To: design team
Subject: steering servo for 1/10 radio-controlled cars

A car maker wants a standard-size hobby steering servo, as original fit and as a spare. We make small moulded parts for model cars and will build 100,000 a year. It is a cheap product, so unit cost decides between workable options. Assembly is by hand, and our finest gear-cutting tool is module 0.3. Returned servos must open with a screwdriver.

The car is fixed:
- The chassis plate is up to 3 mm thick with an opening of 41 x 20.5 mm. The servo goes in lead end first.
- Four 3 mm screws in 4.4 mm rubber bushes sit on a 48 x 10 mm pattern. The output axis is on the centreline, 13.9 mm inside the nearer pair.
- There is 30 mm of room below the plate's top face and 17 mm above it, output shaft included.
- The steering horn has a 25-tooth, 5.9 mm spline and a 2.5 mm thread-forming screw. The link pulls at 20 mm radius.
- The receiver gives 4.8 to 6 V at up to 1 A through a three-pole plug of 2.54 mm pitch. Pulses of 0.5 to 2.5 ms, centred on 1.5 ms, command 90° each way.

Performance at 6 V:
- 3 kg cm stalled for two seconds, with 3.9 W into the motor.
- 0.5 kg held continuously at the link.
- 60° in 0.25 s or less, unloaded.
- No more than 2.5° of free play at the horn.

Mass is at most 45 g. The servo runs in dust and in air up to 45 °C. It need not be watertight, nor hold its angle with the power off. The car has its own spring servo saver against hard knocks.

The designer's answer:

**What the link asks of the shaft**

The stall rating of 3 kg cm is 0.294 N m. Holding 0.5 kg at 20 mm takes 0.5 x 9.81 x 0.020 = 0.098 N m for as long as the driver likes. A bought brushed can motor, 17 mm across and 16.5 mm long, gives 2 mN m stalled and 13,400 rpm at 6 V, and draws 0.65 A stalled.

With four meshes at 90% each, 66% of the torque arrives. The stall rating then needs a ratio of at least 0.294 / (0.002 x 0.656) = 224. The speed limit of 240°/s allows at most 80,400 / 240 = 335. I aim between the two.

**268 : 1 inside a 20 mm case**

With its walls straight up from the opening, the cover leaves about 17.6 mm inside, and no wheel can be larger. Three stages would need about 5.9 : 1 each. A 9 : 53 pair at module 0.3 fits, but at the output it carries 37 N. Load over face width times module is then 29 MPa on a 4.3 mm face. A module 0.6 output stage gives 43 / (4.3 x 0.6) = 17 MPa even at this servo's full stall. I take four stages and let the teeth grow with the torque:

- 9 : 51, module 0.3
- 10 : 50, module 0.3
- 8 : 28, module 0.5
- 10 : 27, module 0.6

The product is 267.75. Stall torque is 0.002 x 267.75 x 0.656 = 0.35 N m, and speed is 80,400 / 267.75 = 300°/s.

Separate axes in a row would add up to 9 + 9 + 9 + 11.1 = 38.1 mm of centres before any wheel radius, and the cover is only 38.4 mm long inside. So the train folds back. The first and third gears share a centre pin, and the second runs on an outer pin directly above the motor. The first three centre distances are all 9.0 mm, which makes this possible. Wheels that pass are 0.5 mm apart.

**A standing motor and a deck**

Laid down, the motor would need a crown or bevel gear, whose mesh depth depends on end play. It would save no height either, since the can is 17 mm across and 16.5 mm long. It stands upright, and all four stages are plain spur gears.

Two lengthwise half-shells would split every bearing seat. Instead the case has three pieces stacked along the shaft. A 1.2 mm deck in the middle piece carries motor and sensor below and the gears above, so one moulding places the foot of every gear axis. The second gear is hollowed into a drum that covers a hood over the motor pinion. The hood carries the outer pin.

**Teeth and their materials**

The output mesh carries 0.35 / 0.0081 = 43 N. With that load and the mesh loss on one tooth tip I estimate about 70 MPa in the third gear's pinion and 46 MPa in the output wheel, to be tested. The pinion is therefore 30% glass-filled nylon and the output gear acetal. The second gear is acetal and the first plain nylon, so no plastic meshes with itself.

The motor pinion is brass. Only 0.35 mm is left between its 1.5 mm bore and its tooth roots, and it must grip a knurled shaft.

The two fine stages are sensitive to centre distance. The first and second gears' bores are held to H9 and within 0.04 mm of their teeth. The centre pin's seat and the motor's pilot get position zones of 0.09 and 0.11 mm.

**Bearings for a side-loaded shaft**

At stall the link pulls 0.351 / 0.020 = 17.6 N, up to 6 mm above the middle of the upper bearing. With the tooth force added, that bearing sees about 37 N, or 37 / (6 x 2.1) = 2.9 MPa. An oiled sintered bronze bush bears this and costs less than a ball bearing. Below, the gear turns on a hollow post of the deck. Both bearings have 0.08 mm of play.

The gear pins are hardened 1.5 mm dowels. The centre pin spans 10.3 mm. With the mesh loss the third gear turns with 0.145 N m at stall, so the pin takes 0.145 / (0.003 x cos 25°) = 53 N from the output mesh; the third gear's other mesh lies beside the pin's upper socket and adds little. As a point load that is 134 N mm, or about 400 MPa, which is why it is hardened.

**Reading the angle and ending the travel**

A magnetic sensor would need a magnet and a chip. A potentiometer geared to the train would add backlash to the reading. A 5 k potentiometer on the output axis does neither: its shaft passes up through the post, and its blade is gripped by crush beads in the output gear. Its 220° cover the 190° between stops.

A lug on the output gear meets two ribs in the cover at 95° each way, 5° past the commanded range. The contact is 2.8 x 2.8 mm at about 5.4 mm radius, so stall presses it with 65 N, or 8 MPa. The controller learns both stops at its first start and then keeps away from them.

**Board and lead**

One 36.7 x 17.4 x 0.8 mm FR4 board lies under the motor, between ribs of the case and pads of the bottom cover. Motor tags and potentiometer legs solder straight into it, so the lead's three cores are the only wires inside. After two seconds of stall the controller cuts the motor to a third of its torque. Reversed at once from full speed, the motor would add its own voltage to the supply's and draw nearly 2 x 0.65 = 1.3 A, more than the receiver gives. So the controller must first short the motor's terminals, which draws nothing from the receiver, and reverse the supply only when the potentiometer shows less than a quarter of full speed, 75°/s. The motor's peak would then be 1.25 x 0.65 = 0.81 A. This braking isn't in the model yet. The three-core lead leaves through a rubber grommet that also grips it.

**Moulding**

At 100,000 a year, case pieces and plastic gears are injection moulded. The case is 30% glass-filled nylon with walls mostly between 0.9 and 1.6 mm, straight pulls and draft on the deep walls. The mould reaches the potentiometer's snap hooks through windows in the deck, which avoids slides. The post and the bush seat are closer fits than untuned mouldings hold, so their steel is cut safe and corrected on first shots.

**Building and opening it**

1. The outer pin is pressed in, and the potentiometer snaps in from below.
2. The motor, with its pinion on, enters from below and takes two M1.6 screws from above.
3. The wired board and grommet go in and are soldered.
4. The first gear comes down 0.6 mm off its axis and slides under the hood's boss. The centre pin is pushed through it.
5. The second, output and third gears drop on and are greased.
6. The top cover, with its bush, and the bottom cover close the case. Four 2 x 29 mm screws clamp all three pieces.

For repair the same four screws open it. The centre pin is a push fit, so even the first gear can be changed.

**Check against the brief**

- Stall torque: met by calculation with a cool winding, 0.35 N m (3.6 kg cm) against 0.294. At 105 °C copper resists about 30% more, which leaves 0.27 N m: missed after a long hold. The ratio must rise to about 295, if the speed allows, or the motor give more torque.
- Motor input: met, 6 x 0.65 = 3.9 W. Receiver current: met by calculation at stall, 0.66 A of the 1 A, but missed on a sudden reversal from full speed, about 1.3 A, until the braking is added. With the controller's own 0.01 A it would then be 0.82 A. That peak, and the time that the braking adds to quick reversals, are to be tested.
- 0.5 kg held: a third of stall is 0.117 N m against 0.098. Hot, the motor gives 0.667 / 1.3 = 0.51 mN m, and holding takes 0.098 / 267.75 = 0.37 at most. The winding may reach about 105 °C in 45 °C air; to be tested against the maker's limit.
- Speed: 60° in 0.20 s against 0.25 at the motor's free speed. Starting from rest and gear drag come on top, so it isn't shown until they are worked out.
- Travel: met, 90° each way.
- Free play: tooth clearance and bearing play at the output mesh give (0.04 + 0.13) / 8.1 = 1.2°. The earlier stages bring it to just under 2°; to be tested.
- Room: met, 26.7 of 30 mm below the plate's top face and 15.1 of 17 mm above.
- Holes, axis, spline and plug: met as given, 4.4 mm on 48 x 10, 24 - 10.1 = 13.9 mm, 25 teeth on 5.9 mm with a 2 mm pilot for the horn screw, and 2.54 mm pitch.
- Chassis opening: the body is 40.4 x 20 mm. Tilted through a 3 mm plate I estimate that it needs 40.95 of the 41 mm; to be tested. A moulded length varies by more than that 0.05 mm, so the case must get shorter.
- Mass: about 40 g, an estimate to be weighed.
- Opening with a screwdriver: met.
- Gear cutting: met, no module is below 0.3.
- Dust: the seams and shaft have no seals, only close fits and grease; to be tested.
- Cost: not costed.

Weak spots that stay open: a hard knock that gets past the servo saver can strip plastic teeth, so the car maker must tell us its release torque. The fine stages lose continuous contact at an estimated 0.13 mm of extra centre distance. In the first, position zones and the largest plays can add up to 0.12 + 0.13 = 0.25 mm, so they must be tightened. The output wheel clears the cover's side walls by only 0.2 mm, from which warp and play must still be deducted.

design.py (build123d, millimetres) builds the pieces and their assembly, and ends with product, the parts list, where each made piece names the folder of its shop programs. Its other words: bodies: what moves as one, the first standing still; joins: how the copies of a body hold; joints: a tree, each at 0 in the pose drawn; stops: copies that meet at the end of a range; couples: gears, screws, belts and cables; cables: drawn only; order: each copy with the way it comes from, and how far; show: about six seconds of the product at work; stands: false if it is held, hung or bolted down; mounted: what a wall, door or bench holds; part_of: the larger machine; yearly: how many are made in a year; spec: the ratings, loads, sizes and flows of such a product; drives: what moves each axis; tools: tool points with their payload; tolerances: datums, sizes and fits that matter, by piece. Part 1 of 2:

FILE: design.py
"""Standard-size hobby steering servo: brushed motor, four spur stages, potentiometer feedback.

The pieces are drawn upright: X along the case toward the motor end, Y across it, Z from the base up the shaft."""
import math

from build123d import *


DRAFT, DEEP_DRAFT, SHUT_DRAFT = 1, 0.6, 3  # the last where the mould's halves shut on each other
WALL, INSIDE_R, SMALL_R, LEAD_IN = 1.1, 0.35, 0.3, 0.3
PLAY, PILOT_PLAY = 0.12, 0.05  # of the bottom cover on its spigot, and of the top cover, motor and potentiometer on theirs
PIN_PLAY, JOURNAL_PLAY = 0.05, 0.08  # of the gears on their pins, and in both bearings of the output
END_PLAY, GEAR_GAP = 0.2, 0.5  # of the gears along their axes, and between wheels that pass
PIN_PRESS, BUSH_PRESS = 0.01, 0.03  # of the outer pin and the bush, for assembly only: with the cover on, they are trapped
PUSH_PLAY = 0.02  # of the pins in the cover and the centre pin in the deck
BEAD_D, BEAD_CRUSH = 0.7, 0.04  # crush beads keep the potentiometer from turning, and grip its blade

# Gear train, motor first: module, pinion teeth, wheel teeth, pressure angle, profile shift, wheel's face width
STAGES = [(0.3, 9, 51, 20, 0.4, 1), (0.3, 10, 50, 25, 0.25, 1.7), (0.5, 8, 28, 25, 0.3, 3), (0.6, 10, 27, 25, 0.15, 4.3)]
# Added to the teeth of pinion and wheel: the backlash comes off the stronger of the two, and leaves the nylon first wheel room to swell
TOOTH_STOCK = [(0, -0.08), (0.01, -0.06), (0.06, -0.1), (-0.04, 0)]
ROOT_ROUNDS = (0.25, 0.5)  # their height in modules, on pinions and on wheels
CENTRES = [module * (pinion + wheel) / 2 for module, pinion, wheel, *_ in STAGES]
RATIOS = [wheel / pinion for _, pinion, wheel, *_ in STAGES]
FACES = [stage[-1] for stage in STAGES]
OUTPUT_X = -10.1
CENTRE_X = OUTPUT_X + CENTRES[3]
MOTOR_X = CENTRE_X + CENTRES[0]
TRAVEL, OVERTRAVEL = 90, 5  # the controller's range each way from neutral, and from there to the stops

# Closer than the general tolerances, for the two fine stages and the pinion's grip: the gears' bores, and the seats of centre pin and motor
BORE_FIT, BORE_ZONE, SEAT_BAND, SEAT_ZONES = "H9", 0.04, [-0.015, 0.06], (0.09, 0.11)

# Middle case: it tilts, lead first, into the standard chassis opening of 41 x 20.5
CASE_L, CASE_W, CORNER_R = 40.4, 20, 1.4
FOOT_Z, SEAM_Z = 1.7, 24.5
LIP, EYE, REBATE_Z = 0.85, 3.7, 2.6  # round the bottom cover's spigot
SCREW_PITCH = (35.6, 15.2)
SCREW_D, SCREW_L, SCREW_HOLE, PILOT_D, POST_R = 2, 29, 2.2, 1.6, 1.9
TONGUE_T, TONGUE_H, TONGUE_LS = 0.65, 0.8, (30, 9.6)  # locate the top cover
NOTCH_W, NOTCH_H, LEAD_Z = 6.4, 2.6, 3.8  # for the grommet

# Board, motor and potentiometer
BOARD_Z, BOARD_T, BOARD_W, BOARD_ENDS, BOARD_NOTCH_R, BOARD_GAP = 2.4, 0.8, 17.4, (-17.9, 18.8), 2.3, 0.2
BOARD_TOP = BOARD_Z + BOARD_T
LEDGE_XS, LEDGE_Y, LEDGE_T = (-12, 3), 7.8, 0.8  # the board lies between ribs of the case and pads of the bottom cover
MOTOR_Z = BOARD_TOP + BOARD_GAP
MOTOR_D, MOTOR_L, MOTOR_SHAFT_D, KNURL_D = 17, 16.5, 1.5, 1.55
MOTOR_BOSS_D, MOTOR_BOSS_H, MOTOR_CUP_D = 4, 1.2, 4.5
BRUSH_CAP_D, BRUSH_CAP_H = 16, 0.8  # the motor's plastic end, which keeps its can off the board
MOTOR_SCREW_D, MOTOR_SCREW_L, MOTOR_SCREW_PITCH, MOTOR_THREAD_L = 1.6, 3, 10, 2.5
TAG_PITCH, TAG_HOLE, CUP_HOLE, LEG_OUT = 12, 1.2, 5, 0.4
POT_SIZE, POT_H, POT_COLLAR_D, POT_COLLAR_H, POT_ANGLE = 11, 6.5, 5, 0.8, 220
POT_SHAFT_D, POT_BLADE_T, POT_TIP_Z, POT_SHAFT_IN, SLOT_FLOAT = 3, 1.6, 31.4, 3, 0.4
SLOT_ROOM, SLOT_BEAD_L, SLOT_BEAD_PITCH = 0.2, 1.6, 1.8  # beside the blade, and the beads that bridge it
LEG_PITCH, LEG_Y, LEG_HOLE = 2.5, 5.2, 0.9
WIRE_D, WIRE_PITCH, WIRE_X, WIRE_PAD_PITCH, WIRE_HOLE = 1.1, 1.15, -14.2, 2, 0.8
TAG_SPOTS = [(MOTOR_X, side * TAG_PITCH / 2) for side in (-1, 1)]
LEG_SPOTS = [(OUTPUT_X + k * LEG_PITCH, LEG_Y) for k in (-1, 0, 1)]
WIRE_SPOTS = [(WIRE_X, k * WIRE_PAD_PITCH) for k in (1, 0, -1)]

# Deck and what stands on it
DECK_Z, DECK_T = MOTOR_Z + MOTOR_L, 1.2
DECK_TOP = DECK_Z + DECK_T
DECK_RIB_W, DECK_RIB_H, POT_RIB_T, POT_RIB_H = 0.9, 0.5, 0.9, 3
HOOK_Y, HOOK_W, HOOK_T, HOOK_GAP, BARB, BARB_L, WINDOW_L = 2.8, 3, 0.8, 0.1, 0.35, 1.3, 1.1  # two snap hooks hold the potentiometer up
CATCH_ROOM = 0.15  # past the barbs, so that they spring in under the tallest potentiometer
POT_Z = DECK_Z - POT_H
CATCH_Z = POT_Z - CATCH_ROOM
POST_FOOT_D, POST_D, POST_TOP_Z, SHOULDER_Z = 6.6, 5, 28.4, 24.2  # the output gear's lower bearing
HOOD_D, HOOD_Z, HOOD_T, HOOD_MOUTH, HOOD_BOSS_D = 6, 23.8, 1, 0.85, 3.3  # over the motor pinion
PIN_D, PIN_BOSS_D, SOCKET_D = 1.5, 3.6, 3.2
SOCKET_DRAFTS = (DRAFT, 10)  # of the centre and the outer pin's socket: the outer one tapers to let the third wheel's teeth by
GEAR_BORE, BORE_MOUTHS = PIN_D + PIN_PLAY, (2.1, 1.85)  # countersunk where the gate was, and cored at the other end
CENTRE_PIN_L, CENTRE_SEAT, OUTER_PIN_L, OUTER_SEAT = 14, 1.5, 10, 2
SLIP_IN = 0.6  # the first gear comes down this far off its axis and slides under the hood; with the centre pin drawn, it comes out again

# Gear levels
PINION_Z, PINION_L, PINION_BORE = 21.7, 1.8, MOTOR_SHAFT_D
FIRST_Z = 22
SECOND_Z = FIRST_Z + FACES[0] + GEAR_GAP
THIRD_Z = OUTPUT_Z = SECOND_Z + FACES[1] + GEAR_GAP
DRUM_TOP = OUTPUT_Z + FACES[3]
THIRD_WHEEL_Z = DRUM_TOP + GEAR_GAP
GEARS_TOP = THIRD_WHEEL_Z + FACES[2]
DRUM_D, DRUM_WALL, DRUM_HUB_Z = 8.6, 1, 26.8
HUB_D, HUB_Z, RIM_MODULES, WEB_T = 7, 24.6, 2.7, 1.6
DISH_Z, POCKET_DEPTH = THIRD_WHEEL_Z + WEB_T, (FACES[3] - WEB_T) / 2
LUG_W, LUG_R, LUG_TOP, STOP_Z, STOP_T, BUTTRESS_Y, BUTTRESS_L = 2, 6.8, 33.3, DRUM_TOP + GEAR_GAP, 1.2, 5.4, 2
BUSH_D, BUSH_Z, BUSH_L, JOURNAL_D = 9, 34.5, 2.5, 6
HUB_TOP = BUSH_Z - END_PLAY
# Each pin: its axis, the level of its tip, and the mouth of its socket in the cover
CENTRE_PIN_Z, OUTER_PIN_Z = FIRST_Z - CENTRE_SEAT, DRUM_HUB_Z - OUTER_SEAT
PINS = [(CENTRE_X, CENTRE_PIN_Z + CENTRE_PIN_L, DISH_Z + END_PLAY), (MOTOR_X, OUTER_PIN_Z + OUTER_PIN_L, GEARS_TOP + END_PLAY)]

# Output spline: the standard 25 teeth on 5.9, with a pilot for a 2.5 horn screw
SPLINE_TEETH, SPLINE_D, SPLINE_ROOT_D, TIP_Z = 25, 5.9, 5.35, 41.8
HORN_PILOT_D, HORN_PILOT_L, HORN_MOUTH_D = 2, 7, 2.5
CORE_HOLE_D = 1.5  # from the pilot down to the slot

# Top cover
COVER_L, COVER_W, COVER_WALL, COVER_DRAFT, EDGE_R = 40.4, 19.8, 1, 2, 0.8
ROOF_Z, KNEE_X, KNEE_R, ROOF_END_Z = 35.1, 2.5, 30, 32.2
END_STEP_X, END_STEP = 18.4, 0.05
PAD_ENDS, PAD_W, PAD_Z, PAD_R, PAD_NOTCH_R = (-18.9, -0.1), 16.9, 35.8, 1.4, 3.3
MARK_D, MARK_X, MARK_PITCH, MARK_DEPTH = 3, -2.4, 9.6, 0.2
PANEL_X, PANEL_W, PANEL_Z, RAMP_X, RAMP_ANGLE, HALF_ROUND_R = 1.3, 16.6, 36.2, 13.5, 50, 2.1
RECESS_X, RECESS_L, RECESS_W = 7.3, 10.5, 15
LABEL_L, LABEL_W, LABEL_T, LABEL_R = 9.8, 14, 0.2, 0.5
BOSS_FOOT_D, BOSS_NECK_D, BOSS_TOP_D, BOSS_NECK_Z, BOSS_Z = 13.2, 10.5, 10, 37.6, 37.9
BOSS_BLEND_R, BOSS_EDGE_R, PANEL_EDGE_R, NOTCH_CORNER_R = 1, 0.2, 0.45, 0.5
CEILING_Z, PAD_ROOM_L = PAD_Z - WALL, 14.4
# Mounting ears: the standard servo pattern of 48 x 10
EAR_L, EAR_W, EAR_Z, EAR_T, EAR_R = 55.2, 17.7, 26.7, 2.5, 1.5
EAR_PITCH, EAR_HOLE, EAR_RING_D, EAR_RING_DEPTH = (48, 10), 4.4, 6, 0.1
RIB_T, RIB_H, RIB_L = 1.3, 2.2, 3.8

# Bottom cover
BASE_L, BASE_W, BASE_RIM, BASE_EDGE_R, HEAD_ROOM_R = 40, 19.2, 0.9, 0.5, 2.1

# Grommet and plug
FLANGE, FLANGE_T, SLEEVE_L = 0.6, 0.9, 1.5
NECK_SQUEEZE, WIRE_SLOT = 0.5, WIRE_D - 0.2  # the notch squeezes the rubber by a sixth, and the rubber grips the lead
PLUG_L, PLUG_W, PLUG_T, PLUG_PITCH, CONTACT_L, CONTACT_W = 14, 7.9, 2.7, 2.54, 12, 1.7
PLUG_X, PLUG_Y, PLUG_Z = 0, 1, -3.8

# Ratings at 6 V
VOLTS, MOTOR_RPM, MOTOR_STALL, MOTOR_AMPS, MOTOR_HENRY, MESH_EFFICIENCY = 6, 13400, 0.002, 0.65, 0.0025, 0.9
HORN_R, PAYLOAD, STALL_RATING, SUSTAINED = 20, 0.5, 3, 1 / 3  # mm, kg for good, kg cm stalled, and the share of the stall torque that the motor bears for good
STALL_TORQUE = MOTOR_STALL * math.prod(RATIOS) * MESH_EFFICIENCY ** len(STAGES)
SPEED = MOTOR_RPM * 6 / math.prod(RATIOS)

UP = (Align.CENTER, Align.CENTER, Align.MIN)


def level(z):
    return Plane.XY.offset(z)


def lean(height, angle=DRAFT):
    """How far a drafted wall moves in over that height."""
    return abs(height) * math.tan(math.radians(angle))


def polar(radius, angle):
    return radius * math.cos(angle), radius * math.sin(angle)


def peg(d, root, tip, at=((0, 0),), angle=DRAFT, mode=Mode.ADD):
    """Round bosses or cored holes: d across at the level root, narrowing toward the level tip."""
    radii = [d / 2, d / 2 - lean(tip - root, angle)][:: 1 if tip > root else -1]
    with Locations(*[(x, y, min(root, tip)) for x, y in at]):
        if angle:
            Cone(*radii, abs(tip - root), align=UP, mode=mode)
        else:
            Cylinder(d / 2, abs(tip - root), align=UP, mode=mode)


SCREW_SPOTS = [(i * SCREW_PITCH[0] / 2, j * SCREW_PITCH[1] / 2) for i in (-1, 1) for j in (-1, 1)]
MOTOR_SCREW_SPOTS = [(MOTOR_X, side * MOTOR_SCREW_PITCH / 2) for side in (-1, 1)]
LEDGE_SPOTS = [(x, side * CASE_W / 2) for x in LEDGE_XS for side in (-1, 1)]
OUTPUT_AXIS, CENTRE_AXIS, MOTOR_AXIS = [(OUTPUT_X, 0)], [(CENTRE_X, 0)], [(MOTOR_X, 0)]
END_WALL_X = -CASE_L / 2 + lean(LEAD_Z - FOOT_Z, DEEP_DRAFT)
NOTCH_TOP = LEAD_Z + NOTCH_H / 2


def corners(z, radius):
    """The four corners of the case, each rounded about its screw."""
    size = 10
    with BuildSketch(level(z)) as sketch:
        with GridLocations(*(pitch + size - 2 * radius for pitch in SCREW_PITCH), 2, 2):
            RectangleRounded(size, size, radius)
    return sketch.sketch


def rebate_outline(gap):
    """Plan of the rebate for the bottom cover, with an eye round each screw, less a gap across."""
    with BuildSketch(level(FOOT_Z)) as sketch:
        RectangleRounded(CASE_L - 2 * LIP - gap, CASE_W - 2 * LIP - gap, CORNER_R)
        with Locations(*SCREW_SPOTS):
            RectangleRounded(EYE - gap, EYE - gap, CORNER_R)
    return sketch.sketch


def gear_sizes(stage, wheel):
    """Module, teeth, shift, and the root and tip radii of one gear of a stage."""
    module, pinion_teeth, wheel_teeth, _, shift, _ = STAGES[stage]
    teeth, shift = (wheel_teeth, -shift) if wheel else (pinion_teeth, shift)
    return module, teeth, shift, module * (teeth / 2 + shift - 1.25), module * (teeth / 2 + shift + 1)


def gear_outline(stage, wheel, z):
    """Involute teeth. A pinion has a tooth on +X, a wheel a gap."""
    module, teeth, shift, root, tip = gear_sizes(stage, wheel)
    alpha = math.radians(STAGES[stage][3])
    base = module * teeth / 2 * math.cos(alpha)
    thickness = math.pi / 2 + 2 * shift * math.tan(alpha) + TOOTH_STOCK[stage][wheel] / module
    foot = root + ROOT_ROUNDS[wheel] * module
    start, step = foot if wheel else max(foot, base), 2 * math.pi / teeth

    def half_tooth(radius):
        roll = math.acos(min(base / radius, 1))
        return thickness / teeth + math.tan(alpha) - alpha - math.tan(roll) + roll

    flank = [(0, 0.45, 1)] if wheel else [(0, 0.1, 0.3), (0.3, 0.62, 1)]
    with BuildLine() as tooth:
        for side in (-1, 1):
            for shares in flank:
                ThreePointArc(*[polar(r, side * half_tooth(r)) for r in (start + share * (tip - start) for share in shares)])
            if start > foot:
                Line(*[polar(r, side * half_tooth(start)) for r in (foot, start)])
        ThreePointArc(*[polar(tip, side * half_tooth(tip)) for side in (-1, 0, 1)])
        ThreePointArc(polar(foot, half_tooth(start)), polar(root, step / 2), polar(foot, step - half_tooth(start)))
    with BuildSketch(level(z)) as sketch:
        make_face([edge.rotate(Axis.Z, (k + wheel / 2) * 360 / teeth) for k in range(teeth) for edge in tooth.edges()])
    return sketch.sketch


def rim_radius(stage):
    """The inside of the rim under a wheel's teeth."""
    module, _, _, root, _ = gear_sizes(stage, True)
    return root - RIM_MODULES * module


def ring_pocket(inner, outer, mouth, floor):
    """Section of a drafted ring that cores out a wheel."""
    draft = lean(mouth - floor, 3)
    with BuildSketch(Plane.XZ) as sketch:
        Polygon((inner, mouth), (outer, mouth), (outer - draft, floor), (inner + draft, floor), align=None)
        fillet(sketch.vertices().group_by(Axis.Y)[0 if floor < mouth else -1], INSIDE_R)
    return sketch.sketch


def roof_line(drop):
    """Side view of the gear cover, flat over the output and falling toward the motor end, lowered by drop."""
    reach = COVER_L / 2 + 2
    end = ROOF_Z - (ROOF_Z - ROOF_END_Z) * (reach - KNEE_X) / (COVER_L / 2 - KNEE_X)
    with BuildSketch(Plane.XZ) as sketch:
        Polygon((-reach, 0), (reach, 0), (reach, end - drop), (KNEE_X, ROOF_Z - drop), (-reach, ROOF_Z - drop), align=None)
        fillet(sketch.vertices().sort_by_distance((KNEE_X, ROOF_Z - drop, 0))[0], KNEE_R - drop)
    return sketch.sketch


def ramp_line(x):
    """Side view of all that lies beyond a ramp which leaves the label panel's top at x."""
    run = 8 / math.tan(math.radians(RAMP_ANGLE))
    with BuildSketch(Plane.XZ) as sketch:
        Polygon((x - run, PANEL_Z + 8), (x + run, PANEL_Z - 8), (x + run, PANEL_Z + 8), align=None)
    return sketch.sketch


def under_ears():
    """Side view of the cover's ends below the ears, where the mould's parting steps up."""
    far, low = EAR_L, SEAM_Z - 1
    with BuildSketch(Plane.XZ) as sketch:
        Polygon((END_STEP_X - lean(EAR_Z - low, 3), low), (far, low), (far, EAR_Z), (END_STEP_X, EAR_Z), align=None)
        mirror(about=Plane.YZ)
    return sketch.sketch


def notch_outline(x, gap, low, high):
    """The lead's notch in the end wall between two levels, less a gap at each side."""
    half = [NOTCH_W / 2 - gap + lean(NOTCH_TOP - z, 3) for z in (low, high)]
    with BuildSketch(Plane.YZ.offset(x)) as sketch:
        Polygon((-half[0], low), (half[0], low), (half[1], high), (-half[1], high), align=None)
    return sketch.sketch


def hook_windows():
    """The openings in the deck through which the mould reaches the barbs of the two hooks."""
    with BuildPart() as windows:
        with BuildSketch(level(CATCH_Z)):
            with Locations(*OUTPUT_AXIS), PolarLocations(0, 2), Locations((POT_SIZE / 2 + HOOK_GAP, HOOK_Y)):
                Rectangle(WINDOW_L, HOOK_W, align=(Align.MAX, Align.CENTER))
        extrude(amount=DECK_TOP - CATCH_Z, taper=-SHUT_DRAFT)
    return windows.part


def pinion_room():
    """The motor's pilot, whole all round, and the inside of the hood above it."""
    with BuildPart() as room:
        peg(MOTOR_BOSS_D + PILOT_PLAY, DECK_Z, DECK_TOP, MOTOR_AXIS, angle=0)
        peg(MOTOR_BOSS_D + PILOT_PLAY, DECK_TOP, HOOD_Z, MOTOR_AXIS, angle=2)
    return room.part


def gear_room():
    """The hollow of the top cover, with the screw bosses, sockets and stops that hang into it."""
    with BuildPart() as raised:
        with BuildSketch(level(STOP_Z)):
            with Locations((PAD_ENDS[0] + WALL, 0)):
                RectangleRounded(PAD_ROOM_L, PAD_W - 2 * WALL, 1, align=(Align.MIN, Align.CENTER))
            with Locations((RECESS_X - RECESS_L / 2 + 0.1, 0)):
                RectangleRounded(PAD_ROOM_L + 1, PANEL_W - 2 * WALL, 0.5, align=(Align.MIN, Align.CENTER))
        extrude(amount=CEILING_Z - STOP_Z, taper=DRAFT)
        fillet(raised.edges().group_by(Axis.Z)[-1], INSIDE_R)
        extrude(ramp_line(RAMP_X - WALL / math.sin(math.radians(RAMP_ANGLE))), amount=COVER_W, both=True, mode=Mode.SUBTRACT)
    with BuildPart() as stop:  # backed by a buttress; the output gear's lug meets it beyond the end of its travel
        face = LUG_W / 2 + 0.02
        with BuildSketch(Plane.XZ.offset(-HUB_D / 2 - 0.5)):
            draft = [lean(z - LUG_TOP) for z in (STOP_Z, ROOF_Z)]
            Polygon((face + draft[0], STOP_Z), (face + STOP_T - draft[0], STOP_Z), (face + STOP_T + draft[1], ROOF_Z), (face - draft[1], ROOF_Z), align=None)
        extrude(amount=-COVER_W / 2)
        with BuildSketch(level(ROOF_Z)):
            with Locations((face + STOP_T / 2, BUTTRESS_Y)):
                Rectangle(STOP_T / 2 + BUTTRESS_L, WALL - 0.1, align=(Align.MIN, Align.CENTER))
        extrude(amount=STOP_Z - ROOF_Z, taper=DRAFT)
    with BuildPart() as room:
        with BuildSketch(level(SEAM_Z)):
            RectangleRounded(COVER_L - 2 * COVER_WALL, COVER_W - 2 * COVER_WALL, 0.5)
        extrude(amount=ROOF_Z - SEAM_Z, taper=DRAFT)
        extrude(roof_line(WALL), amount=COVER_W, both=True, mode=Mode.INTERSECT)
        fillet([edge for edge in room.edges() if edge.bounding_box().min.Z > EAR_Z], SMALL_R)
        add(raised.part)
        extrude(corners(ROOF_Z, POST_R + lean(ROOF_Z - SEAM_Z, DEEP_DRAFT)), amount=SEAM_Z - ROOF_Z, taper=DEEP_DRAFT, mode=Mode.SUBTRACT)
        for (x, _, socket), angle in zip(PINS, SOCKET_DRAFTS):
            peg(SOCKET_D, ROOF_Z, socket, [(x, 0)], angle=angle, mode=Mode.SUBTRACT)
        placed = Pos(OUTPUT_X, 0) * Rot(0, 0, 90 - TRAVEL - OVERTRAVEL) * stop.part
        add([placed, placed.mirror(Plane.XZ)], mode=Mode.SUBTRACT)
    return room.part


def make_top_cover():
    with BuildPart() as ends:
        extrude(under_ears(), amount=COVER_W, both=True)
        with BuildSketch(level(EAR_Z)):
            inset = lean(EAR_Z - SEAM_Z, COVER_DRAFT) + END_STEP
            RectangleRounded(COVER_L - 2 * inset, COVER_W - 2 * inset, CORNER_R - inset)
        extrude(amount=SEAM_Z - EAR_Z, taper=DRAFT, mode=Mode.SUBTRACT)
    with BuildPart() as pad:
        with BuildSketch(level(ROOF_Z - 0.5)) as plan:
            with Locations((sum(PAD_ENDS) / 2, 0)):
                RectangleRounded(PAD_ENDS[1] - PAD_ENDS[0], PAD_W, PAD_R)
            with Locations((PANEL_X, 0)):
                Circle(PAD_NOTCH_R, mode=Mode.SUBTRACT)
            fillet([corner for corner in plan.vertices().group_by(Axis.X)[-1] if abs(corner.Y) < PAD_NOTCH_R], NOTCH_CORNER_R)
        extrude(amount=PAD_Z - ROOF_Z + 0.5)
        fillet(pad.edges().group_by(Axis.Z)[-1], SMALL_R)
    with BuildPart() as half_round:
        peg(2 * HALF_ROUND_R, ROOF_Z - 0.5, PAD_Z - 0.1, [(PANEL_X, 0)], angle=10)
        fillet(half_round.edges().group_by(Axis.Z)[-1], SMALL_R)
    with BuildPart() as boss:
        peg(BOSS_FOOT_D + 2 * BOSS_BLEND_R, ROOF_Z, PAD_Z, OUTPUT_AXIS, angle=0)
        with Locations((OUTPUT_X, 0, PAD_Z)):
            Cone(BOSS_FOOT_D / 2, BOSS_NECK_D / 2, BOSS_NECK_Z - PAD_Z, align=UP)
        fillet(boss.edges().filter_by(GeomType.CIRCLE).sort_by(SortBy.RADIUS)[1], BOSS_BLEND_R)
        fillet(boss.edges().group_by(Axis.Z)[-1], BOSS_EDGE_R)
        peg(BOSS_TOP_D, BOSS_NECK_Z, BOSS_Z, OUTPUT_AXIS, angle=10)
        fillet(boss.edges().group_by(Axis.Z)[-1], BOSS_EDGE_R)
    with BuildPart() as panel:
        with BuildSketch(level(ROOF_END_Z)):
            with Locations((PANEL_X, 0)):
                RectangleRounded(COVER_L / 2 - PANEL_X, PANEL_W + 2 * lean(PANEL_Z - ROOF_END_Z), 0.8, align=(Align.MIN, Align.CENTER))
        extrude(amount=PANEL_Z - ROOF_END_Z, taper=DRAFT)
        extrude(ramp_line(RAMP_X), amount=COVER_W, both=True, mode=Mode.SUBTRACT)
        ramp = panel.faces().sort_by(Axis.X)[-1]
        fillet(panel.edges().group_by(Axis.Z)[-1] + ramp.edges().group_by(Axis.Z)[1], PANEL_EDGE_R)
    with BuildPart() as ears:
        with BuildSketch(level(EAR_Z)):
            RectangleRounded(EAR_L, EAR_W, EAR_R)
        extrude(amount=EAR_T, taper=DRAFT)
        fillet(ears.edges().group_by(Axis.Z)[-1], SMALL_R)
        ear_top = EAR_Z + EAR_T
        holes = [(i * EAR_PITCH[0] / 2, j * EAR_PITCH[1] / 2) for i in (-1, 1) for j in (-1, 1)]
        peg(EAR_HOLE + 2 * lean(EAR_T), ear_top, EAR_Z, holes, mode=Mode.SUBTRACT)
        peg(EAR_RING_D, ear_top, ear_top - EAR_RING_DEPTH, holes, angle=0, mode=Mode.SUBTRACT)
        with BuildSketch(Plane.XZ) as root:  # the blend from each ear into the end wall
            wall = COVER_L / 2 - lean(ear_top - SEAM_Z, COVER_DRAFT)
            inner, high = wall - lean(RIB_H, COVER_DRAFT), ear_top + RIB_H
            Polygon((0, EAR_Z), (wall + 2 * SMALL_R, EAR_Z), (wall + 2 * SMALL_R, ear_top), (wall, ear_top), (inner, high), (0, high), align=None)
            fillet(root.vertices().sort_by_distance((wall, ear_top))[0], SMALL_R)
            mirror(about=Plane.YZ)
        extrude(amount=COVER_W / 2 - CORNER_R - 0.1, both=True)
    with BuildPart() as ribs:
        with BuildSketch(Plane.XZ):
            slope = RIB_H / RIB_L
            Polygon((0, ear_top - 1), (inner + RIB_L + 1 / slope, ear_top - 1), (inner - 0.5, high + 0.5 * slope), (0, high + 0.5 * slope), align=None)
            mirror(about=Plane.YZ)
        extrude(amount=RIB_T / 2, both=True)
        fillet([edge for edge in ribs.edges() if edge.bounding_box().size.Z > RIB_H], SMALL_R)
    with BuildPart() as cover:
        with BuildSketch(level(SEAM_Z)):
            RectangleRounded(COVER_L, COVER_W, CORNER_R)
        extrude(amount=PANEL_Z - SEAM_Z, taper=COVER_DRAFT)
        extrude(roof_line(0), amount=COVER_W, both=True, mode=Mode.INTERSECT)
        fillet([edge for edge in cover.edges() if edge.bounding_box().min.Z > EAR_Z], EDGE_R)
        add(ends.part, mode=Mode.SUBTRACT)
        add([pad.part, panel.part, half_round.part, boss.part, ears.part, ribs.part])
        with Locations((RECESS_X, 0, PAD_Z)):
            Box(RECESS_L, RECESS_W, 1, align=UP, mode=Mode.SUBTRACT)
        peg(MARK_D, PAD_Z, PAD_Z - MARK_DEPTH, [(MARK_X, side * MARK_PITCH / 2) for side in (-1, 1)], angle=15, mode=Mode.SUBTRACT)
        add(gear_room(), mode=Mode.SUBTRACT)
        # Bush seat, shaft hole, pin sockets and screw pilots, with their lead-ins
        peg(BUSH_D - BUSH_PRESS, CEILING_Z, BUSH_Z + BUSH_L, OUTPUT_AXIS, angle=0, mode=Mode.SUBTRACT)
        peg(BUSH_D + 0.55, CEILING_Z, CEILING_Z + 0.4, OUTPUT_AXIS, angle=45, mode=Mode.SUBTRACT)
        peg(JOURNAL_D + 0.3, BUSH_Z + BUSH_L, BOSS_Z, OUTPUT_AXIS, mode=Mode.SUBTRACT)
        for x, tip, socket in PINS:
            peg(PIN_D + PUSH_PLAY, socket, tip + END_PLAY, [(x, 0)], angle=0, mode=Mode.SUBTRACT)
            peg(PIN_D + 0.6, socket, socket + 0.35, [(x, 0)], angle=45, mode=Mode.SUBTRACT)
        for spots, floor in ((SCREW_SPOTS[:2], ROOF_Z - WALL), (SCREW_SPOTS[2:], ROOF_END_Z - WALL + 0.2)):
            peg(PILOT_D + 0.05, SEAM_Z, floor, spots, angle=DEEP_DRAFT, mode=Mode.SUBTRACT)
        peg(SCREW_HOLE, SEAM_Z, SEAM_Z + 0.6, SCREW_SPOTS, angle=30, mode=Mode.SUBTRACT)
    return cover.part


def make_middle_case():
    with BuildPart() as room:  # for motor, potentiometer and board
        with BuildSketch(level(FOOT_Z)):
            RectangleRounded(CASE_L - 2 * WALL, CASE_W - 2 * WALL, 0.5)
        extrude(amount=DECK_Z - FOOT_Z, taper=DEEP_DRAFT)
        extrude(corners(DECK_Z, POST_R + lean(DECK_Z - FOOT_Z, DEEP_DRAFT)), amount=FOOT_Z - DECK_Z, taper=DEEP_DRAFT, mode=Mode.SUBTRACT)
        fillet(room.edges().group_by(Axis.Z)[-1], INSIDE_R)
        extrude(rebate_outline(0), amount=REBATE_Z - FOOT_Z)
        # Four ribs end in the board's seat
        with BuildSketch(level(BOARD_TOP)):
            with Locations(*LEDGE_SPOTS):
                Rectangle(LEDGE_T, CASE_W - 2 * LEDGE_Y)
        extrude(amount=DECK_Z - BOARD_TOP, taper=-DEEP_DRAFT, mode=Mode.SUBTRACT)
        # Two ribs, with two crush beads each, keep the potentiometer from turning
        with BuildSketch(level(DECK_Z)):
            with Locations(*OUTPUT_AXIS), GridLocations(0, POT_SIZE + POT_RIB_T + 2 * PILOT_PLAY, 1, 2):
                Rectangle(POT_SIZE - 2, POT_RIB_T)
        extrude(amount=-POT_RIB_H, taper=DRAFT, mode=Mode.SUBTRACT)
        beads = [(OUTPUT_X + i * (POT_SIZE / 2 - 2), j * ((POT_SIZE + BEAD_D) / 2 - BEAD_CRUSH)) for i in (-1, 1) for j in (-1, 1)]
        peg(BEAD_D, DECK_Z, DECK_Z - POT_RIB_H, beads, angle=DEEP_DRAFT, mode=Mode.SUBTRACT)
    with BuildPart() as hooks:  # their barbs lead in at 30 degrees and catch under the potentiometer
        with BuildSketch(level(CATCH_Z - BARB_L)):
            with Locations(*OUTPUT_AXIS), PolarLocations(0, 2), Locations((POT_SIZE / 2 - BARB + lean(BARB_L, SHUT_DRAFT), HOOK_Y)):
                Rectangle(BARB + HOOK_GAP + HOOK_T - 2 * lean(BARB_L, SHUT_DRAFT), HOOK_W - 0.2, align=(Align.MIN, Align.CENTER))
        extrude(amount=DECK_Z - CATCH_Z + BARB_L, taper=-SHUT_DRAFT)
        with BuildSketch(Plane.XZ):
            Polygon(*[(OUTPUT_X + side * (POT_SIZE / 2 - BARB + out), CATCH_Z - BARB_L + up) for side, out, up in
                      ((-1, lean(BARB_L - 0.3, 30), 0), (1, lean(BARB_L - 0.3, 30), 0), (1, -lean(0.3, 30), BARB_L), (-1, -lean(0.3, 30), BARB_L))], align=None)
        extrude(amount=CASE_W / 2, both=True, mode=Mode.SUBTRACT)
    with BuildPart() as well:  # for the gears
        tongue_top = SEAM_Z + TONGUE_H
        spigot = [size - 2 * COVER_WALL - PILOT_PLAY for size in (COVER_L, COVER_W)]
        with BuildSketch(level(tongue_top)):
            RectangleRounded(spigot[0] - 2 * TONGUE_T, spigot[1] - 2 * TONGUE_T, 0.5)
        extrude(amount=DECK_TOP - tongue_top, taper=DRAFT)
        extrude(corners(DECK_TOP, POST_R + 0.3), amount=tongue_top - DECK_TOP, taper=DRAFT, mode=Mode.SUBTRACT)
        fillet(well.edges().group_by(Axis.Z)[0], INSIDE_R)
        with BuildSketch(level(DECK_TOP)):
            with Locations(*OUTPUT_AXIS):
                Rectangle(DECK_RIB_W, CASE_W)
                Rectangle(CASE_L / 2, DECK_RIB_W, align=(Align.MAX, Align.CENTER))
        extrude(amount=DECK_RIB_H, mode=Mode.SUBTRACT)
    with BuildPart() as post:  # the output gear's lower bearing; its flat lets the first gear by
        peg(POST_FOOT_D, DECK_TOP, SHOULDER_Z, OUTPUT_AXIS)
        with BuildSketch(level(SHOULDER_Z)):
            with Locations((OUTPUT_X + POST_D / 2 + 0.04, 0)):
                Rectangle(POST_D, 2 * POST_D, align=(Align.MIN, Align.CENTER))
        extrude(amount=DECK_TOP + DECK_RIB_H - SHOULDER_Z, taper=DEEP_DRAFT, mode=Mode.SUBTRACT)
        peg(POST_D - JOURNAL_PLAY, SHOULDER_Z, POST_TOP_Z, OUTPUT_AXIS, angle=0)
        chamfer(post.edges().group_by(Axis.Z)[-1], 0.3)
    with BuildPart() as hood:  # carries the outer pin above the motor pinion
        peg(HOOD_D, DECK_TOP, HOOD_Z + HOOD_T, MOTOR_AXIS)
        split(bisect_by=Plane((MOTOR_X - HOOD_MOUTH, 0, DECK_TOP), z_dir=(1, 0, -lean(1))))
        peg(HOOD_BOSS_D, HOOD_Z, DRUM_HUB_Z, MOTOR_AXIS)
    with BuildPart() as case:
        with BuildSketch(level(FOOT_Z)):
            RectangleRounded(CASE_L, CASE_W, CORNER_R)
        extrude(amount=SEAM_Z - FOOT_Z, taper=DEEP_DRAFT)
        with BuildSketch(level(SEAM_Z)):
            Rectangle(TONGUE_LS[0], spigot[1])
            Rectangle(spigot[0], TONGUE_LS[1])
        extrude(amount=TONGUE_H, taper=10)
        add([room.part, well.part], mode=Mode.SUBTRACT)
        add([post.part, hood.part, hooks.part])
        # Seats and holes in the deck, screw holes and the lead's notch
        peg(PIN_BOSS_D, DECK_TOP, FIRST_Z, CENTRE_AXIS)
        add([hook_windows(), pinion_room()], mode=Mode.SUBTRACT)
        for d, axis in ((MOTOR_BOSS_D, MOTOR_AXIS), (POT_COLLAR_D, OUTPUT_AXIS)):
            peg(d + PILOT_PLAY + 0.6, DECK_Z, DECK_Z + 0.35, axis, angle=45, mode=Mode.SUBTRACT)
        peg(MOTOR_SCREW_D + 0.2, DECK_Z, DECK_TOP, MOTOR_SCREW_SPOTS, angle=0, mode=Mode.SUBTRACT)
        peg(POT_COLLAR_D + PILOT_PLAY, DECK_Z, DECK_Z + POT_COLLAR_H + PLAY, OUTPUT_AXIS, angle=0, mode=Mode.SUBTRACT)
        peg(POT_SHAFT_D + 0.4, DECK_Z, POST_TOP_Z, OUTPUT_AXIS, angle=DEEP_DRAFT, mode=Mode.SUBTRACT)
        for d, mouth, floor, axis in ((PIN_D + PUSH_PLAY, FIRST_Z, CENTRE_PIN_Z, CENTRE_AXIS), (PIN_D - PIN_PRESS, DRUM_HUB_Z, OUTER_PIN_Z, MOTOR_AXIS)):
            peg(d, mouth, floor, axis, angle=0, mode=Mode.SUBTRACT)
            peg(PIN_D + 0.4, mouth, mouth - 0.3, axis, angle=45, mode=Mode.SUBTRACT)
        peg(SCREW_HOLE + 2 * lean(SEAM_Z - REBATE_Z, DEEP_DRAFT), SEAM_Z, REBATE_Z, SCREW_SPOTS, angle=DEEP_DRAFT, mode=Mode.SUBTRACT)
        extrude(notch_outline(-CASE_L / 2 - 1, 0, FOOT_Z, NOTCH_TOP), amount=3, mode=Mode.SUBTRACT)
    return case.part


def make_bottom_cover():
    with BuildPart() as tray:
        with BuildSketch(level(REBATE_Z)):
            RectangleRounded(CASE_L - 2 * LIP - 2 * BASE_RIM, CASE_W - 2 * LIP - 2 * BASE_RIM, 0.5)
        extrude(amount=WALL - REBATE_Z, taper=DRAFT)
        extrude(corners(REBATE_Z, HEAD_ROOM_R + 1), amount=WALL - REBATE_Z, taper=-DRAFT, mode=Mode.SUBTRACT)
        fillet(tray.edges().group_by(Axis.Z)[0], INSIDE_R)
    with BuildPart() as cover:
        with BuildSketch(level(FOOT_Z)):
            RectangleRounded(BASE_L, BASE_W, CORNER_R)
        extrude(amount=-FOOT_Z, taper=DRAFT)
        fillet(cover.edges().group_by(Axis.Z)[0], BASE_EDGE_R)
        extrude(corners(0, HEAD_ROOM_R), amount=FOOT_Z, taper=DRAFT, mode=Mode.SUBTRACT)
        extrude(rebate_outline(PLAY), amount=REBATE_Z - FOOT_Z)
        chamfer(cover.edges().group_by(Axis.Z)[-1], 0.1)
        add(tray.part, mode=Mode.SUBTRACT)
        peg(SCREW_HOLE, FOOT_Z, REBATE_Z, SCREW_SPOTS, angle=0, mode=Mode.SUBTRACT)
        # Between the screws' eyes the rim stands clear of the board, and four pads press that on the case's ribs
        with BuildSketch(level(REBATE_Z)):
            Rectangle(CASE_L, CASE_W)
            add(corners(0, POST_R + 0.1), mode=Mode.SUBTRACT)
        extrude(amount=BOARD_Z - BOARD_GAP - REBATE_Z, mode=Mode.SUBTRACT)
        with BuildSketch(level(BOARD_Z)):
            with Locations(*[(x, side * (LEDGE_Y + BOARD_W / 2) / 2) for x in LEDGE_XS for side in (-1, 1)]):
                Rectangle(LEDGE_T, BOARD_W / 2 - LEDGE_Y + 0.4)
        extrude(amount=WALL - BOARD_Z, taper=-DRAFT)
        # The rim gives way to the grommet's flange, and a tongue shuts the lead's notch under its neck
        extrude(notch_outline(-CASE_L / 2, -FLANGE - 0.2, FOOT_Z, REBATE_Z), amount=WALL + 2 * FLANGE_T, mode=Mode.SUBTRACT)
        extrude(notch_outline(-BASE_L / 2, PLAY, FOOT_Z, LEAD_Z - NOTCH_H / 2), amount=BASE_RIM)
    return cover.part


def make_motor_pinion():
    with BuildPart() as pinion:
        extrude(gear_outline(0, False, 0), amount=PINION_L)
        Hole(PINION_BORE / 2)
    return pinion.part


def pin_bore(gated, far):
    """The bore of a gear that runs on a pin, from its gated face to the other, with a lead-in at each end."""
    inward = math.copysign(LEAD_IN, far - gated)
    peg(GEAR_BORE, gated, far, angle=0, mode=Mode.SUBTRACT)
    peg(BORE_MOUTHS[0], gated, gated + inward, angle=45, mode=Mode.SUBTRACT)
    peg(BORE_MOUTHS[1], far, far - inward, angle=30, mode=Mode.SUBTRACT)


def make_first_gear():
    with BuildPart() as gear:
        extrude(gear_outline(0, True, FIRST_Z), amount=FACES[0])
        extrude(gear_outline(1, False, FIRST_Z + FACES[0]), amount=THIRD_Z - FIRST_Z - FACES[0])
        pin_bore(FIRST_Z, THIRD_Z)
    return gear.part


def make_second_gear():  # its drum covers the hood, and a long hub keeps it from tilting
    with BuildPart() as gear:
        extrude(gear_outline(1, True, SECOND_Z), amount=FACES[1])
        peg(DRUM_D, SECOND_Z + FACES[1], DRUM_TOP)
        fillet(gear.edges().group_by(Axis.Z)[-1], 0.6)
        extrude(gear_outline(2, False, DRUM_TOP), amount=GEARS_TOP - DRUM_TOP)
        peg(DRUM_D - 2 * DRUM_WALL, SECOND_Z, DRUM_TOP - DRUM_WALL, mode=Mode.SUBTRACT)
        fillet(gear.edges(Select.LAST).filter_by(GeomType.CIRCLE).sort_by(Axis.Z)[-1], INSIDE_R)
        peg(PIN_BOSS_D, DRUM_TOP - DRUM_WALL, DRUM_HUB_Z)
        pin_bore(DRUM_HUB_Z, GEARS_TOP)
    return gear.part


def make_third_gear():  # wheel uppermost, dished for the pin's socket
    with BuildPart() as gear:
        extrude(gear_outline(3, False, THIRD_Z), amount=THIRD_WHEEL_Z - THIRD_Z)
        extrude(gear_outline(2, True, THIRD_WHEEL_Z), amount=FACES[2])
        peg(2 * rim_radius(2), GEARS_TOP, DISH_Z, angle=3, mode=Mode.SUBTRACT)
        fillet(gear.edges(Select.LAST).filter_by(GeomType.CIRCLE).sort_by(Axis.Z)[0], INSIDE_R)
        pin_bore(DISH_Z, THIRD_Z)
    return gear.part


def make_output_gear():
    rim, top, journal_top = rim_radius(3), OUTPUT_Z + FACES[3], BUSH_Z + BUSH_L + 0.2
    with BuildPart() as gear:
        # Wheel, hub and stop lug
        extrude(gear_outline(3, True, OUTPUT_Z), amount=FACES[3])
        revolve(ring_pocket(HUB_D / 2, rim, top, top - POCKET_DEPTH), Axis.Z, mode=Mode.SUBTRACT)
        revolve(ring_pocket(HUB_D / 2, rim, OUTPUT_Z, OUTPUT_Z + POCKET_DEPTH), Axis.Z, mode=Mode.SUBTRACT)
        peg(HUB_D, top, HUB_TOP)
        peg(HUB_D, OUTPUT_Z, HUB_Z)
        with BuildSketch(level(top - POCKET_DEPTH)):
            Rectangle(LUG_R, LUG_W + 2 * lean(LUG_TOP - top + POCKET_DEPTH), align=(Align.MAX, Align.CENTER))
        extrude(amount=LUG_TOP - top + POCKET_DEPTH, taper=DRAFT)
        peg(JOURNAL_D - JOURNAL_PLAY, HUB_TOP, journal_top, angle=0)
        with BuildSketch(level(journal_top)):
            step = 2 * math.pi / SPLINE_TEETH
            tooth = [(SPLINE_ROOT_D, -0.42), (SPLINE_D, -0.1), (SPLINE_D, 0.1), (SPLINE_ROOT_D, 0.42)]
            Polygon(*[polar(d / 2, (k + part) * step) for k in range(SPLINE_TEETH) for d, part in tooth], align=None)
        extrude(amount=TIP_Z - journal_top)
        with BuildSketch(Plane.XZ):
            Polygon((SPLINE_D / 2 - 0.2, TIP_Z), (SPLINE_D / 2 + 0.1, TIP_Z - 0.3), (SPLINE_D / 2 + 0.1, TIP_Z), align=None)
        revolve(axis=Axis.Z, mode=Mode.SUBTRACT)
        peg(HORN_PILOT_D, TIP_Z, TIP_Z - HORN_PILOT_L, angle=0, mode=Mode.SUBTRACT)
        peg(HORN_MOUTH_D, TIP_Z, TIP_Z - LEAD_IN, angle=45, mode=Mode.SUBTRACT)
        peg(CORE_HOLE_D, POT_TIP_Z + SLOT_FLOAT, TIP_Z, angle=DEEP_DRAFT, mode=Mode.SUBTRACT)
        # Bore for the deck's post, and a slot for the potentiometer's blade, which four crush beads hold without backlash
        peg(POST_D, HUB_Z, POST_TOP_Z, angle=0, mode=Mode.SUBTRACT)
        peg(POST_D + 0.5, HUB_Z, HUB_Z + 0.3, angle=45, mode=Mode.SUBTRACT)
        with BuildSketch(level(POST_TOP_Z)):
            Rectangle(POT_BLADE_T + SLOT_ROOM, POT_SHAFT_D + SLOT_FLOAT)
        extrude(amount=POT_TIP_Z + SLOT_FLOAT - POST_TOP_Z, mode=Mode.SUBTRACT)
        with BuildSketch(level(POT_TIP_Z + SLOT_FLOAT)):
            with GridLocations(POT_BLADE_T + BEAD_D - 2 * BEAD_CRUSH, SLOT_BEAD_PITCH, 2, 2):
                Circle(BEAD_D / 2)
        extrude(amount=-SLOT_BEAD_L)
        with BuildSketch(Plane.XZ):
            with Locations((0, POST_TOP_Z)):
                Trapezoid(POT_BLADE_T + 0.5, 0.3, 45, align=(Align.CENTER, Align.MIN))
        extrude(amount=(POT_SHAFT_D + SLOT_FLOAT) / 2, both=True, mode=Mode.SUBTRACT)
    return gear.part


def make_output_bush():  # its chamfers end in lands, so that the punches have no feather edge
    bore, land, bevel = JOURNAL_D / 2, 0.15, 0.2
    with BuildPart() as bush:
        with BuildSketch(Plane.XZ) as section:
            with Locations(((bore + BUSH_D / 2) / 2, BUSH_L / 2)):
                Rectangle(BUSH_D / 2 - bore - 2 * land, BUSH_L)
                chamfer(section.vertices(), bevel)
                Rectangle(BUSH_D / 2 - bore, BUSH_L - 2 * bevel)
        revolve(axis=Axis.Z)
    return bush.part


def make_control_board():
    with BuildPart() as board:
        with BuildSketch():
            with Locations((sum(BOARD_ENDS) / 2, 0)):
                Rectangle(BOARD_ENDS[1] - BOARD_ENDS[0], BOARD_W)
            add(corners(0, BOARD_NOTCH_R), mode=Mode.SUBTRACT)
            for spots, d in ((MOTOR_AXIS, CUP_HOLE), (TAG_SPOTS, TAG_HOLE), (LEG_SPOTS, LEG_HOLE), (WIRE_SPOTS, WIRE_HOLE)):
                with Locations(*spots):
                    Circle(d / 2, mode=Mode.SUBTRACT)
        extrude(amount=BOARD_T)
    return board.part


def make_grommet():  # along X, with the outer face of the end wall at 0
    with BuildPart() as grommet:
        with BuildSketch(Plane.YZ.offset(-FLANGE_T - 0.05), Plane.YZ.offset(WALL + 0.05)):
            RectangleRounded(NOTCH_W + 2 * FLANGE, NOTCH_H + 2 * FLANGE, 0.6)
        extrude(amount=FLANGE_T)
        with BuildSketch(Plane.YZ.offset(-0.05)):
            RectangleRounded(NOTCH_W + NECK_SQUEEZE, NOTCH_H + NECK_SQUEEZE, 0.3)
        extrude(amount=WALL + 0.1)
        with BuildSketch(Plane.YZ.offset(-FLANGE_T - 0.05)):
            RectangleRounded(NOTCH_W - 0.6, NOTCH_H + 0.2, 1)
        extrude(amount=-SLEEVE_L, taper=4)
        with BuildSketch(Plane.YZ):
            SlotCenterToCenter(2 * WIRE_PITCH, WIRE_SLOT)
        extrude(amount=2 * FLANGE_T + SLEEVE_L, both=True, mode=Mode.SUBTRACT)
    return grommet.part


def make_label():
    with BuildPart() as label:
        with BuildSketch():
            RectangleRounded(LABEL_L, LABEL_W, LABEL_R)
        extrude(amount=LABEL_T)
    return label.part

def make_motor():  # round can, with the brush cap's rear face at 0
    with BuildPart() as motor:
        peg(MOTOR_D, BRUSH_CAP_H, MOTOR_L, angle=0)
        fillet(motor.edges().group_by(Axis.Z)[-1], 0.7)
        peg(MOTOR_BOSS_D, MOTOR_L, MOTOR_L + MOTOR_BOSS_H, angle=0)
        peg(MOTOR_SHAFT_D + 0.02, BRUSH_CAP_H, MOTOR_L + MOTOR_BOSS_H, angle=0, mode=Mode.SUBTRACT)
        peg(MOTOR_SCREW_D, MOTOR_L, MOTOR_L - MOTOR_THREAD_L, [(0, y) for _, y in MOTOR_SCREW_SPOTS], angle=0, mode=Mode.SUBTRACT)
    return motor.part


def make_motor_brush_cap():  # carries the rear bearing and the two tags
    with BuildPart() as cap:
        Cylinder(BRUSH_CAP_D / 2, BRUSH_CAP_H, align=UP)
        peg(MOTOR_CUP_D, 0, BOARD_Z - MOTOR_Z, angle=0)
        with GridLocations(0, TAG_PITCH, 1, 2):
            Box(1, 0.3, MOTOR_Z - BOARD_Z + LEG_OUT, align=(Align.CENTER, Align.CENTER, Align.MAX))
    return cap.part


def make_motor_rotor():  # its knurled end, drawn plain over the ridges, bites into the pinion
    with BuildPart() as rotor:
        peg(MOTOR_SHAFT_D, BRUSH_CAP_H + END_PLAY, PINION_Z - MOTOR_Z, angle=0)
        peg(KNURL_D, PINION_Z - MOTOR_Z, PINION_Z + PINION_L - MOTOR_Z, angle=0)
        chamfer(rotor.edges().group_by(Axis.Z)[-1], 0.15)
    return rotor.part


def make_potentiometer():
    with BuildPart() as pot:
        with BuildSketch(level(DECK_Z)):
            RectangleRounded(POT_SIZE, POT_SIZE, 0.6)
        extrude(amount=-POT_H)
        chamfer(pot.edges().group_by(Axis.Z)[-1], 0.2)
        peg(POT_COLLAR_D, DECK_Z, DECK_Z + POT_COLLAR_H, angle=0)
        with BuildSketch(level(POT_Z)):
            with Locations(*[(x - OUTPUT_X, y) for x, y in LEG_SPOTS]):
                Rectangle(0.7, 0.3)
        extrude(amount=BOARD_Z - LEG_OUT - POT_Z)
        peg(POT_SHAFT_D + 0.04, DECK_Z - POT_SHAFT_IN, DECK_Z + POT_COLLAR_H, angle=0, mode=Mode.SUBTRACT)
    return pot.part


def make_potentiometer_shaft():  # two flats make its end a blade
    with BuildPart() as shaft:
        peg(POT_SHAFT_D, DECK_Z - POT_SHAFT_IN, POT_TIP_Z, angle=0)
        with Locations((0, 0, POST_TOP_Z - SLOT_FLOAT)), GridLocations(POT_BLADE_T + POT_SHAFT_D, 0, 2, 1):
            Box(POT_SHAFT_D, POT_SHAFT_D, POT_TIP_Z, align=UP, mode=Mode.SUBTRACT)
        chamfer(shaft.edges().group_by(Axis.Z)[-1], 0.3)
    return shaft.part


def make_plug():  # standard three-pole receiver plug, lead end at 0, keyed by two bevels
    with BuildPart() as plug:
        Box(PLUG_L, PLUG_W, PLUG_T, align=(Align.MIN, Align.CENTER, Align.CENTER))
        chamfer(plug.edges().filter_by(Axis.X).group_by(Axis.Z)[-1], 0.6)
        with GridLocations(0, PLUG_PITCH, 1, 3):
            Box(CONTACT_L + 1, CONTACT_W, CONTACT_W, align=(Align.MIN, Align.CENTER, Align.CENTER), mode=Mode.SUBTRACT)
            Box(2 * PLUG_L, 1, 1, mode=Mode.SUBTRACT)
    return plug.part


def make_plug_contact():  # takes a 0.64 square pin
    with BuildPart() as contact:
        Box(CONTACT_L, CONTACT_W, CONTACT_W, align=(Align.MIN, Align.CENTER, Align.CENTER))
        with Locations((CONTACT_L, 0, 0)):
            Box(CONTACT_L, 0.64, 0.64, mode=Mode.SUBTRACT)
    return contact.part


def pan_screw(d, length, head_d, head_h, point):
    with BuildPart() as screw:
        Cylinder(head_d / 2, head_h, align=UP)
        fillet(screw.edges().group_by(Axis.Z)[-1], 0.45 * head_h)
        peg(d, 0, point - length, angle=0)
        peg(d, point - length, -length, angle=26)
        with BuildSketch(level(head_h)):
            Rectangle(d, d / 4)
            Rectangle(d / 4, d)
        extrude(amount=-0.6 * head_h, mode=Mode.SUBTRACT)
    return screw.part


def make_case_screw():
    return pan_screw(SCREW_D, SCREW_L, 3.8, 1.66, 1.6)


def make_motor_screw():
    return pan_screw(MOTOR_SCREW_D, MOTOR_SCREW_L, 3.2, 1.3, 0.2)


def gear_pin(length):
    with BuildPart() as pin:
        Cylinder(PIN_D / 2, length, align=UP)
        chamfer(pin.edges().filter_by(GeomType.CIRCLE), 0.15)
    return pin.part


def make_centre_pin():
    return gear_pin(CENTRE_PIN_L)


def make_outer_pin():
    return gear_pin(OUTER_PIN_L)


LYING = Pos(0, 0, CASE_W / 2) * Rot(90, 0, 0)
PLUG_PLACE = LYING * Pos(PLUG_X, PLUG_Y, PLUG_Z)

if __name__ == "__main__":
    case_screw, motor_screw, contact = make_case_screw(), make_motor_screw(), make_plug_contact()
    assembly = Compound(children=[
        LYING * make_middle_case(),  # Middle case-1
        LYING * make_top_cover(),  # Top cover-1
        LYING * make_bottom_cover(),  # Bottom cover-1
        LYING * Pos(RECESS_X, 0, PAD_Z) * make_label(),  # Label-1
        LYING * Pos(OUTPUT_X, 0, BUSH_Z) * make_output_bush(),  # Output bush-1
        LYING * Pos(OUTPUT_X, 0, 0) * make_output_gear(),  # Output gear-1
        LYING * Pos(CENTRE_X, 0, 0) * make_third_gear(),  # Third gear-1
        LYING * Pos(MOTOR_X, 0, 0) * make_second_gear(),  # Second gear-1
        LYING * Pos(CENTRE_X, 0, 0) * make_first_gear(),  # First gear-1
        LYING * Pos(MOTOR_X, 0, PINION_Z) * Rot(0, 0, 180) * make_motor_pinion(),  # Motor pinion-1
        LYING * Pos(CENTRE_X, 0, CENTRE_PIN_Z) * make_centre_pin(),  # Centre pin-1
        LYING * Pos(MOTOR_X, 0, OUTER_PIN_Z) * make_outer_pin(),  # Outer pin-1
        LYING * Pos(MOTOR_X, 0, MOTOR_Z) * make_motor(),  # Motor-1
        LYING * Pos(MOTOR_X, 0, MOTOR_Z) * make_motor_brush_cap(),  # Motor brush cap-1
        LYING * Pos(MOTOR_X, 0, MOTOR_Z) * make_motor_rotor(),  # Motor rotor-1
        LYING * Pos(OUTPUT_X, 0, 0) * make_potentiometer(),  # Potentiometer-1
        LYING * Pos(OUTPUT_X, 0, 0) * make_potentiometer_shaft(),  # Potentiometer shaft-1
        LYING * Pos(0, 0, BOARD_Z) * make_control_board(),  # Control board-1
        LYING * Pos(END_WALL_X, 0, LEAD_Z) * make_grommet(),  # Grommet-1
        *[LYING * Pos(x, y, DECK_TOP) * motor_screw for x, y in MOTOR_SCREW_SPOTS],  # Motor screw
        *[LYING * Pos(x, y, FOOT_Z) * Rot(180, 0, 0) * case_screw for x, y in SCREW_SPOTS],  # Case screw
        PLUG_PLACE * make_plug(),  # Plug-1
        *[PLUG_PLACE * Pos(1, k * PLUG_PITCH, 0) * contact for k in (-1, 0, 1)],  # Plug contact
    ])


def lying(x, y, z):
    """A point of the upright servo, as the product lies."""
    return [x, -z, y + CASE_W / 2]


def hinge(name, moves, x, z, **more):
    return {"name": name, "type": "hinge", "on": "case", "moves": moves, "at": lying(x, 0, z), "axis": SHAFT_SIDE, **more}


def put(copies, side, travel):
    return {"put": copies, "from": side, "travel": travel}


def wire(k, colour):
    """One core of the lead: from over its hole in the board, into which its stripped end is bent, through the grommet and round the case to its contact."""
    y, turn = k * WIRE_PITCH, END_WALL_X - FLANGE_T - SLEEVE_L
    way = [
        (lying(*WIRE_SPOTS[1 - k], BOARD_TOP + WIRE_D / 2), [-1, 0, 0]),
        (lying(END_WALL_X + WALL + FLANGE_T, y, LEAD_Z), [-1, 0, 0]),
        (lying(turn, y, LEAD_Z), [-1, 0, 0]),
        (lying(turn - (LEAD_Z - PLUG_Z) / 2, y + PLUG_Y / 2, (LEAD_Z + PLUG_Z) / 2), BASE_SIDE),
        (lying(turn, y + PLUG_Y, PLUG_Z), [1, 0, 0]),
        (lying(PLUG_X - 8, y + PLUG_Y, PLUG_Z), [1, 0, 0]),
        (lying(PLUG_X - 1, k * PLUG_PITCH + PLUG_Y, PLUG_Z), [1, 0, 0]),
        (lying(PLUG_X + 1, k * PLUG_PITCH + PLUG_Y, PLUG_Z), [1, 0, 0]),
    ]
    return {"d": WIRE_D, "finish": f"{colour} plastic", "through": [["case", at, heading] for at, heading in way]}


SHAFT_SIDE, BASE_SIDE = [0, -1, 0], [0, 1, 0]
MOTOR_NAME = f"brushed DC motor {MOTOR_D} x {MOTOR_L}, {VOLTS} V, {MOTOR_RPM} rpm, {MOTOR_STALL * 1000:g} mN m and {MOTOR_AMPS} A stalled, {MOTOR_HENRY * 1000:g} mH, knurled shaft, plastic brush cap"
POT_NAME = f"rotary potentiometer 5k linear, {POT_SIZE} mm, {POT_ANGLE} degrees, shaft with two flats"
PLUG_NAME = "servo plug, 3-pole, 2.54 pitch, with crimp contacts 3 A"
BLACK = "#1d1d1d plastic"

product = {
    "name": "Standard hobby steering servo",
    "yearly": 100000,
    "pieces": {
        "Middle case": {"folder": "middle_case", "material": "PA6-GF30", "finish": BLACK},
        "Top cover": {"folder": "top_cover", "material": "PA6-GF30", "finish": BLACK},
        "Bottom cover": {"folder": "bottom_cover", "material": "PA6-GF30", "finish": BLACK},
        "Label": {"folder": "label", "material": "PET", "finish": "#2a5fbf plastic"},
        "Output bush": {"folder": "output_bush", "material": "sintered bronze", "finish": "bronze"},
        "Output gear": {"folder": "output_gear", "material": "acetal (POM)", "finish": "white plastic"},
        "Third gear": {"folder": "third_gear", "material": "PA6-GF30", "finish": "white plastic"},
        "Second gear": {"folder": "second_gear", "material": "acetal (POM)", "finish": "white plastic"},
        "First gear": {"folder": "first_gear", "material": "PA6", "finish": "white plastic"},
        "Motor pinion": {"folder": "motor_pinion", "material": "brass C360", "finish": "brass"},
        "Control board": {"folder": "control_board", "material": "FR4", "finish": "green plastic"},
        "Grommet": {"folder": "grommet", "material": "rubber NBR", "finish": "black rubber"},
        "Centre pin": {"bought": f"hardened and ground dowel pin ISO 8734, {PIN_D} x {CENTRE_PIN_L}", "material": "steel", "finish": "steel", "grams": 0.19},
        "Outer pin": {"bought": f"hardened and ground dowel pin ISO 8734, {PIN_D} x {OUTER_PIN_L}", "material": "steel", "finish": "steel", "grams": 0.14},
        "Motor screw": {"bought": f"ISO7045 M{MOTOR_SCREW_D}x{MOTOR_SCREW_L}"},  # bought with a dry locking patch on the thread
        "Case screw": {"bought": f"TAPPING {SCREW_D}x{SCREW_L}"},
        "Motor": {"bought": MOTOR_NAME, "material": "steel", "finish": "zinc steel", "grams": 15.7, "threads": [
            {"male": False, "d": MOTOR_SCREW_D, "pitch": 0.35, "from": [0, y, MOTOR_L], "to": [0, y, MOTOR_L - MOTOR_THREAD_L]} for _, y in MOTOR_SCREW_SPOTS]},
        "Motor brush cap": {"bought": MOTOR_NAME, "material": "PBT-GF30", "finish": "white plastic", "grams": 0.3},  # its two tags are tinned brass
        "Motor rotor": {"bought": MOTOR_NAME, "material": "steel", "finish": "steel", "grams": 0.3},  # the shaft alone: the armature's 4 g are counted with the can
        "Potentiometer": {"bought": POT_NAME, "material": "PBT-GF30", "finish": "black plastic", "grams": 1.2},  # its three legs are tinned brass
        "Potentiometer shaft": {"bought": POT_NAME, "material": "brass", "finish": "brass", "grams": 0.8},
        "Plug": {"bought": PLUG_NAME, "material": "PA6", "finish": "black plastic", "grams": 0.3},
        "Plug contact": {"bought": PLUG_NAME, "material": "brass", "finish": "brass", "grams": 0.08},
    },
    "bodies": {
        "case": ["Middle case-1"],
        "output": ["Output gear-1", "Potentiometer shaft-1"],
        "third gear": ["Third gear-1"],
        "second gear": ["Second gear-1"],
        "first gear": ["First gear-1"],
        "rotor": ["Motor rotor-1", "Motor pinion-1"],
    },
    "joins": [
        ["Outer pin-1", "Middle case-1", "press"],
        ["Output bush-1", "Top cover-1", "press"],
        ["Motor pinion-1", "Motor rotor-1", "press"],
        ["Potentiometer-1", "Middle case-1", "snap"],
        ["Motor brush cap-1", "Control board-1", "solder"],
        ["Potentiometer-1", "Control board-1", "solder"],
        ["Label-1", "Top cover-1", "glue"],
    ],
    "tolerances": {
        "Middle case": {"datums": [[0, CASE_W / 2 - WALL / 2, SEAM_Z], [CENTRE_X, 0, DECK_TOP], [OUTPUT_X + (POST_D - JOURNAL_PLAY) / 2, 0, OUTPUT_Z]], "features": [
            {"at": [x, 0, DECK_TOP - LEAD_IN], "size": SEAT_BAND, "position": zone} for x, zone in zip((CENTRE_X, MOTOR_X), SEAT_ZONES)]},
        "Motor pinion": {"features": [{"at": [0, 0, PINION_L / 2], "size": BORE_FIT}]},
        "First gear": {"features": [{"at": [0, 0, SECOND_Z], "size": BORE_FIT, "position": BORE_ZONE}]},
        "Second gear": {"features": [{"at": [0, 0, DRUM_TOP], "size": BORE_FIT, "position": BORE_ZONE}]},
    },
    "joints": [
        hinge("output", "output", OUTPUT_X, BUSH_Z, range=[-TRAVEL, TRAVEL]),
        hinge("third gear", "third gear", CENTRE_X, THIRD_WHEEL_Z),
        hinge("second gear", "second gear", MOTOR_X, DRUM_TOP),
        hinge("first gear", "first gear", CENTRE_X, FIRST_Z + FACES[0]),
        hinge("rotor", "rotor", MOTOR_X, DECK_Z),
    ],
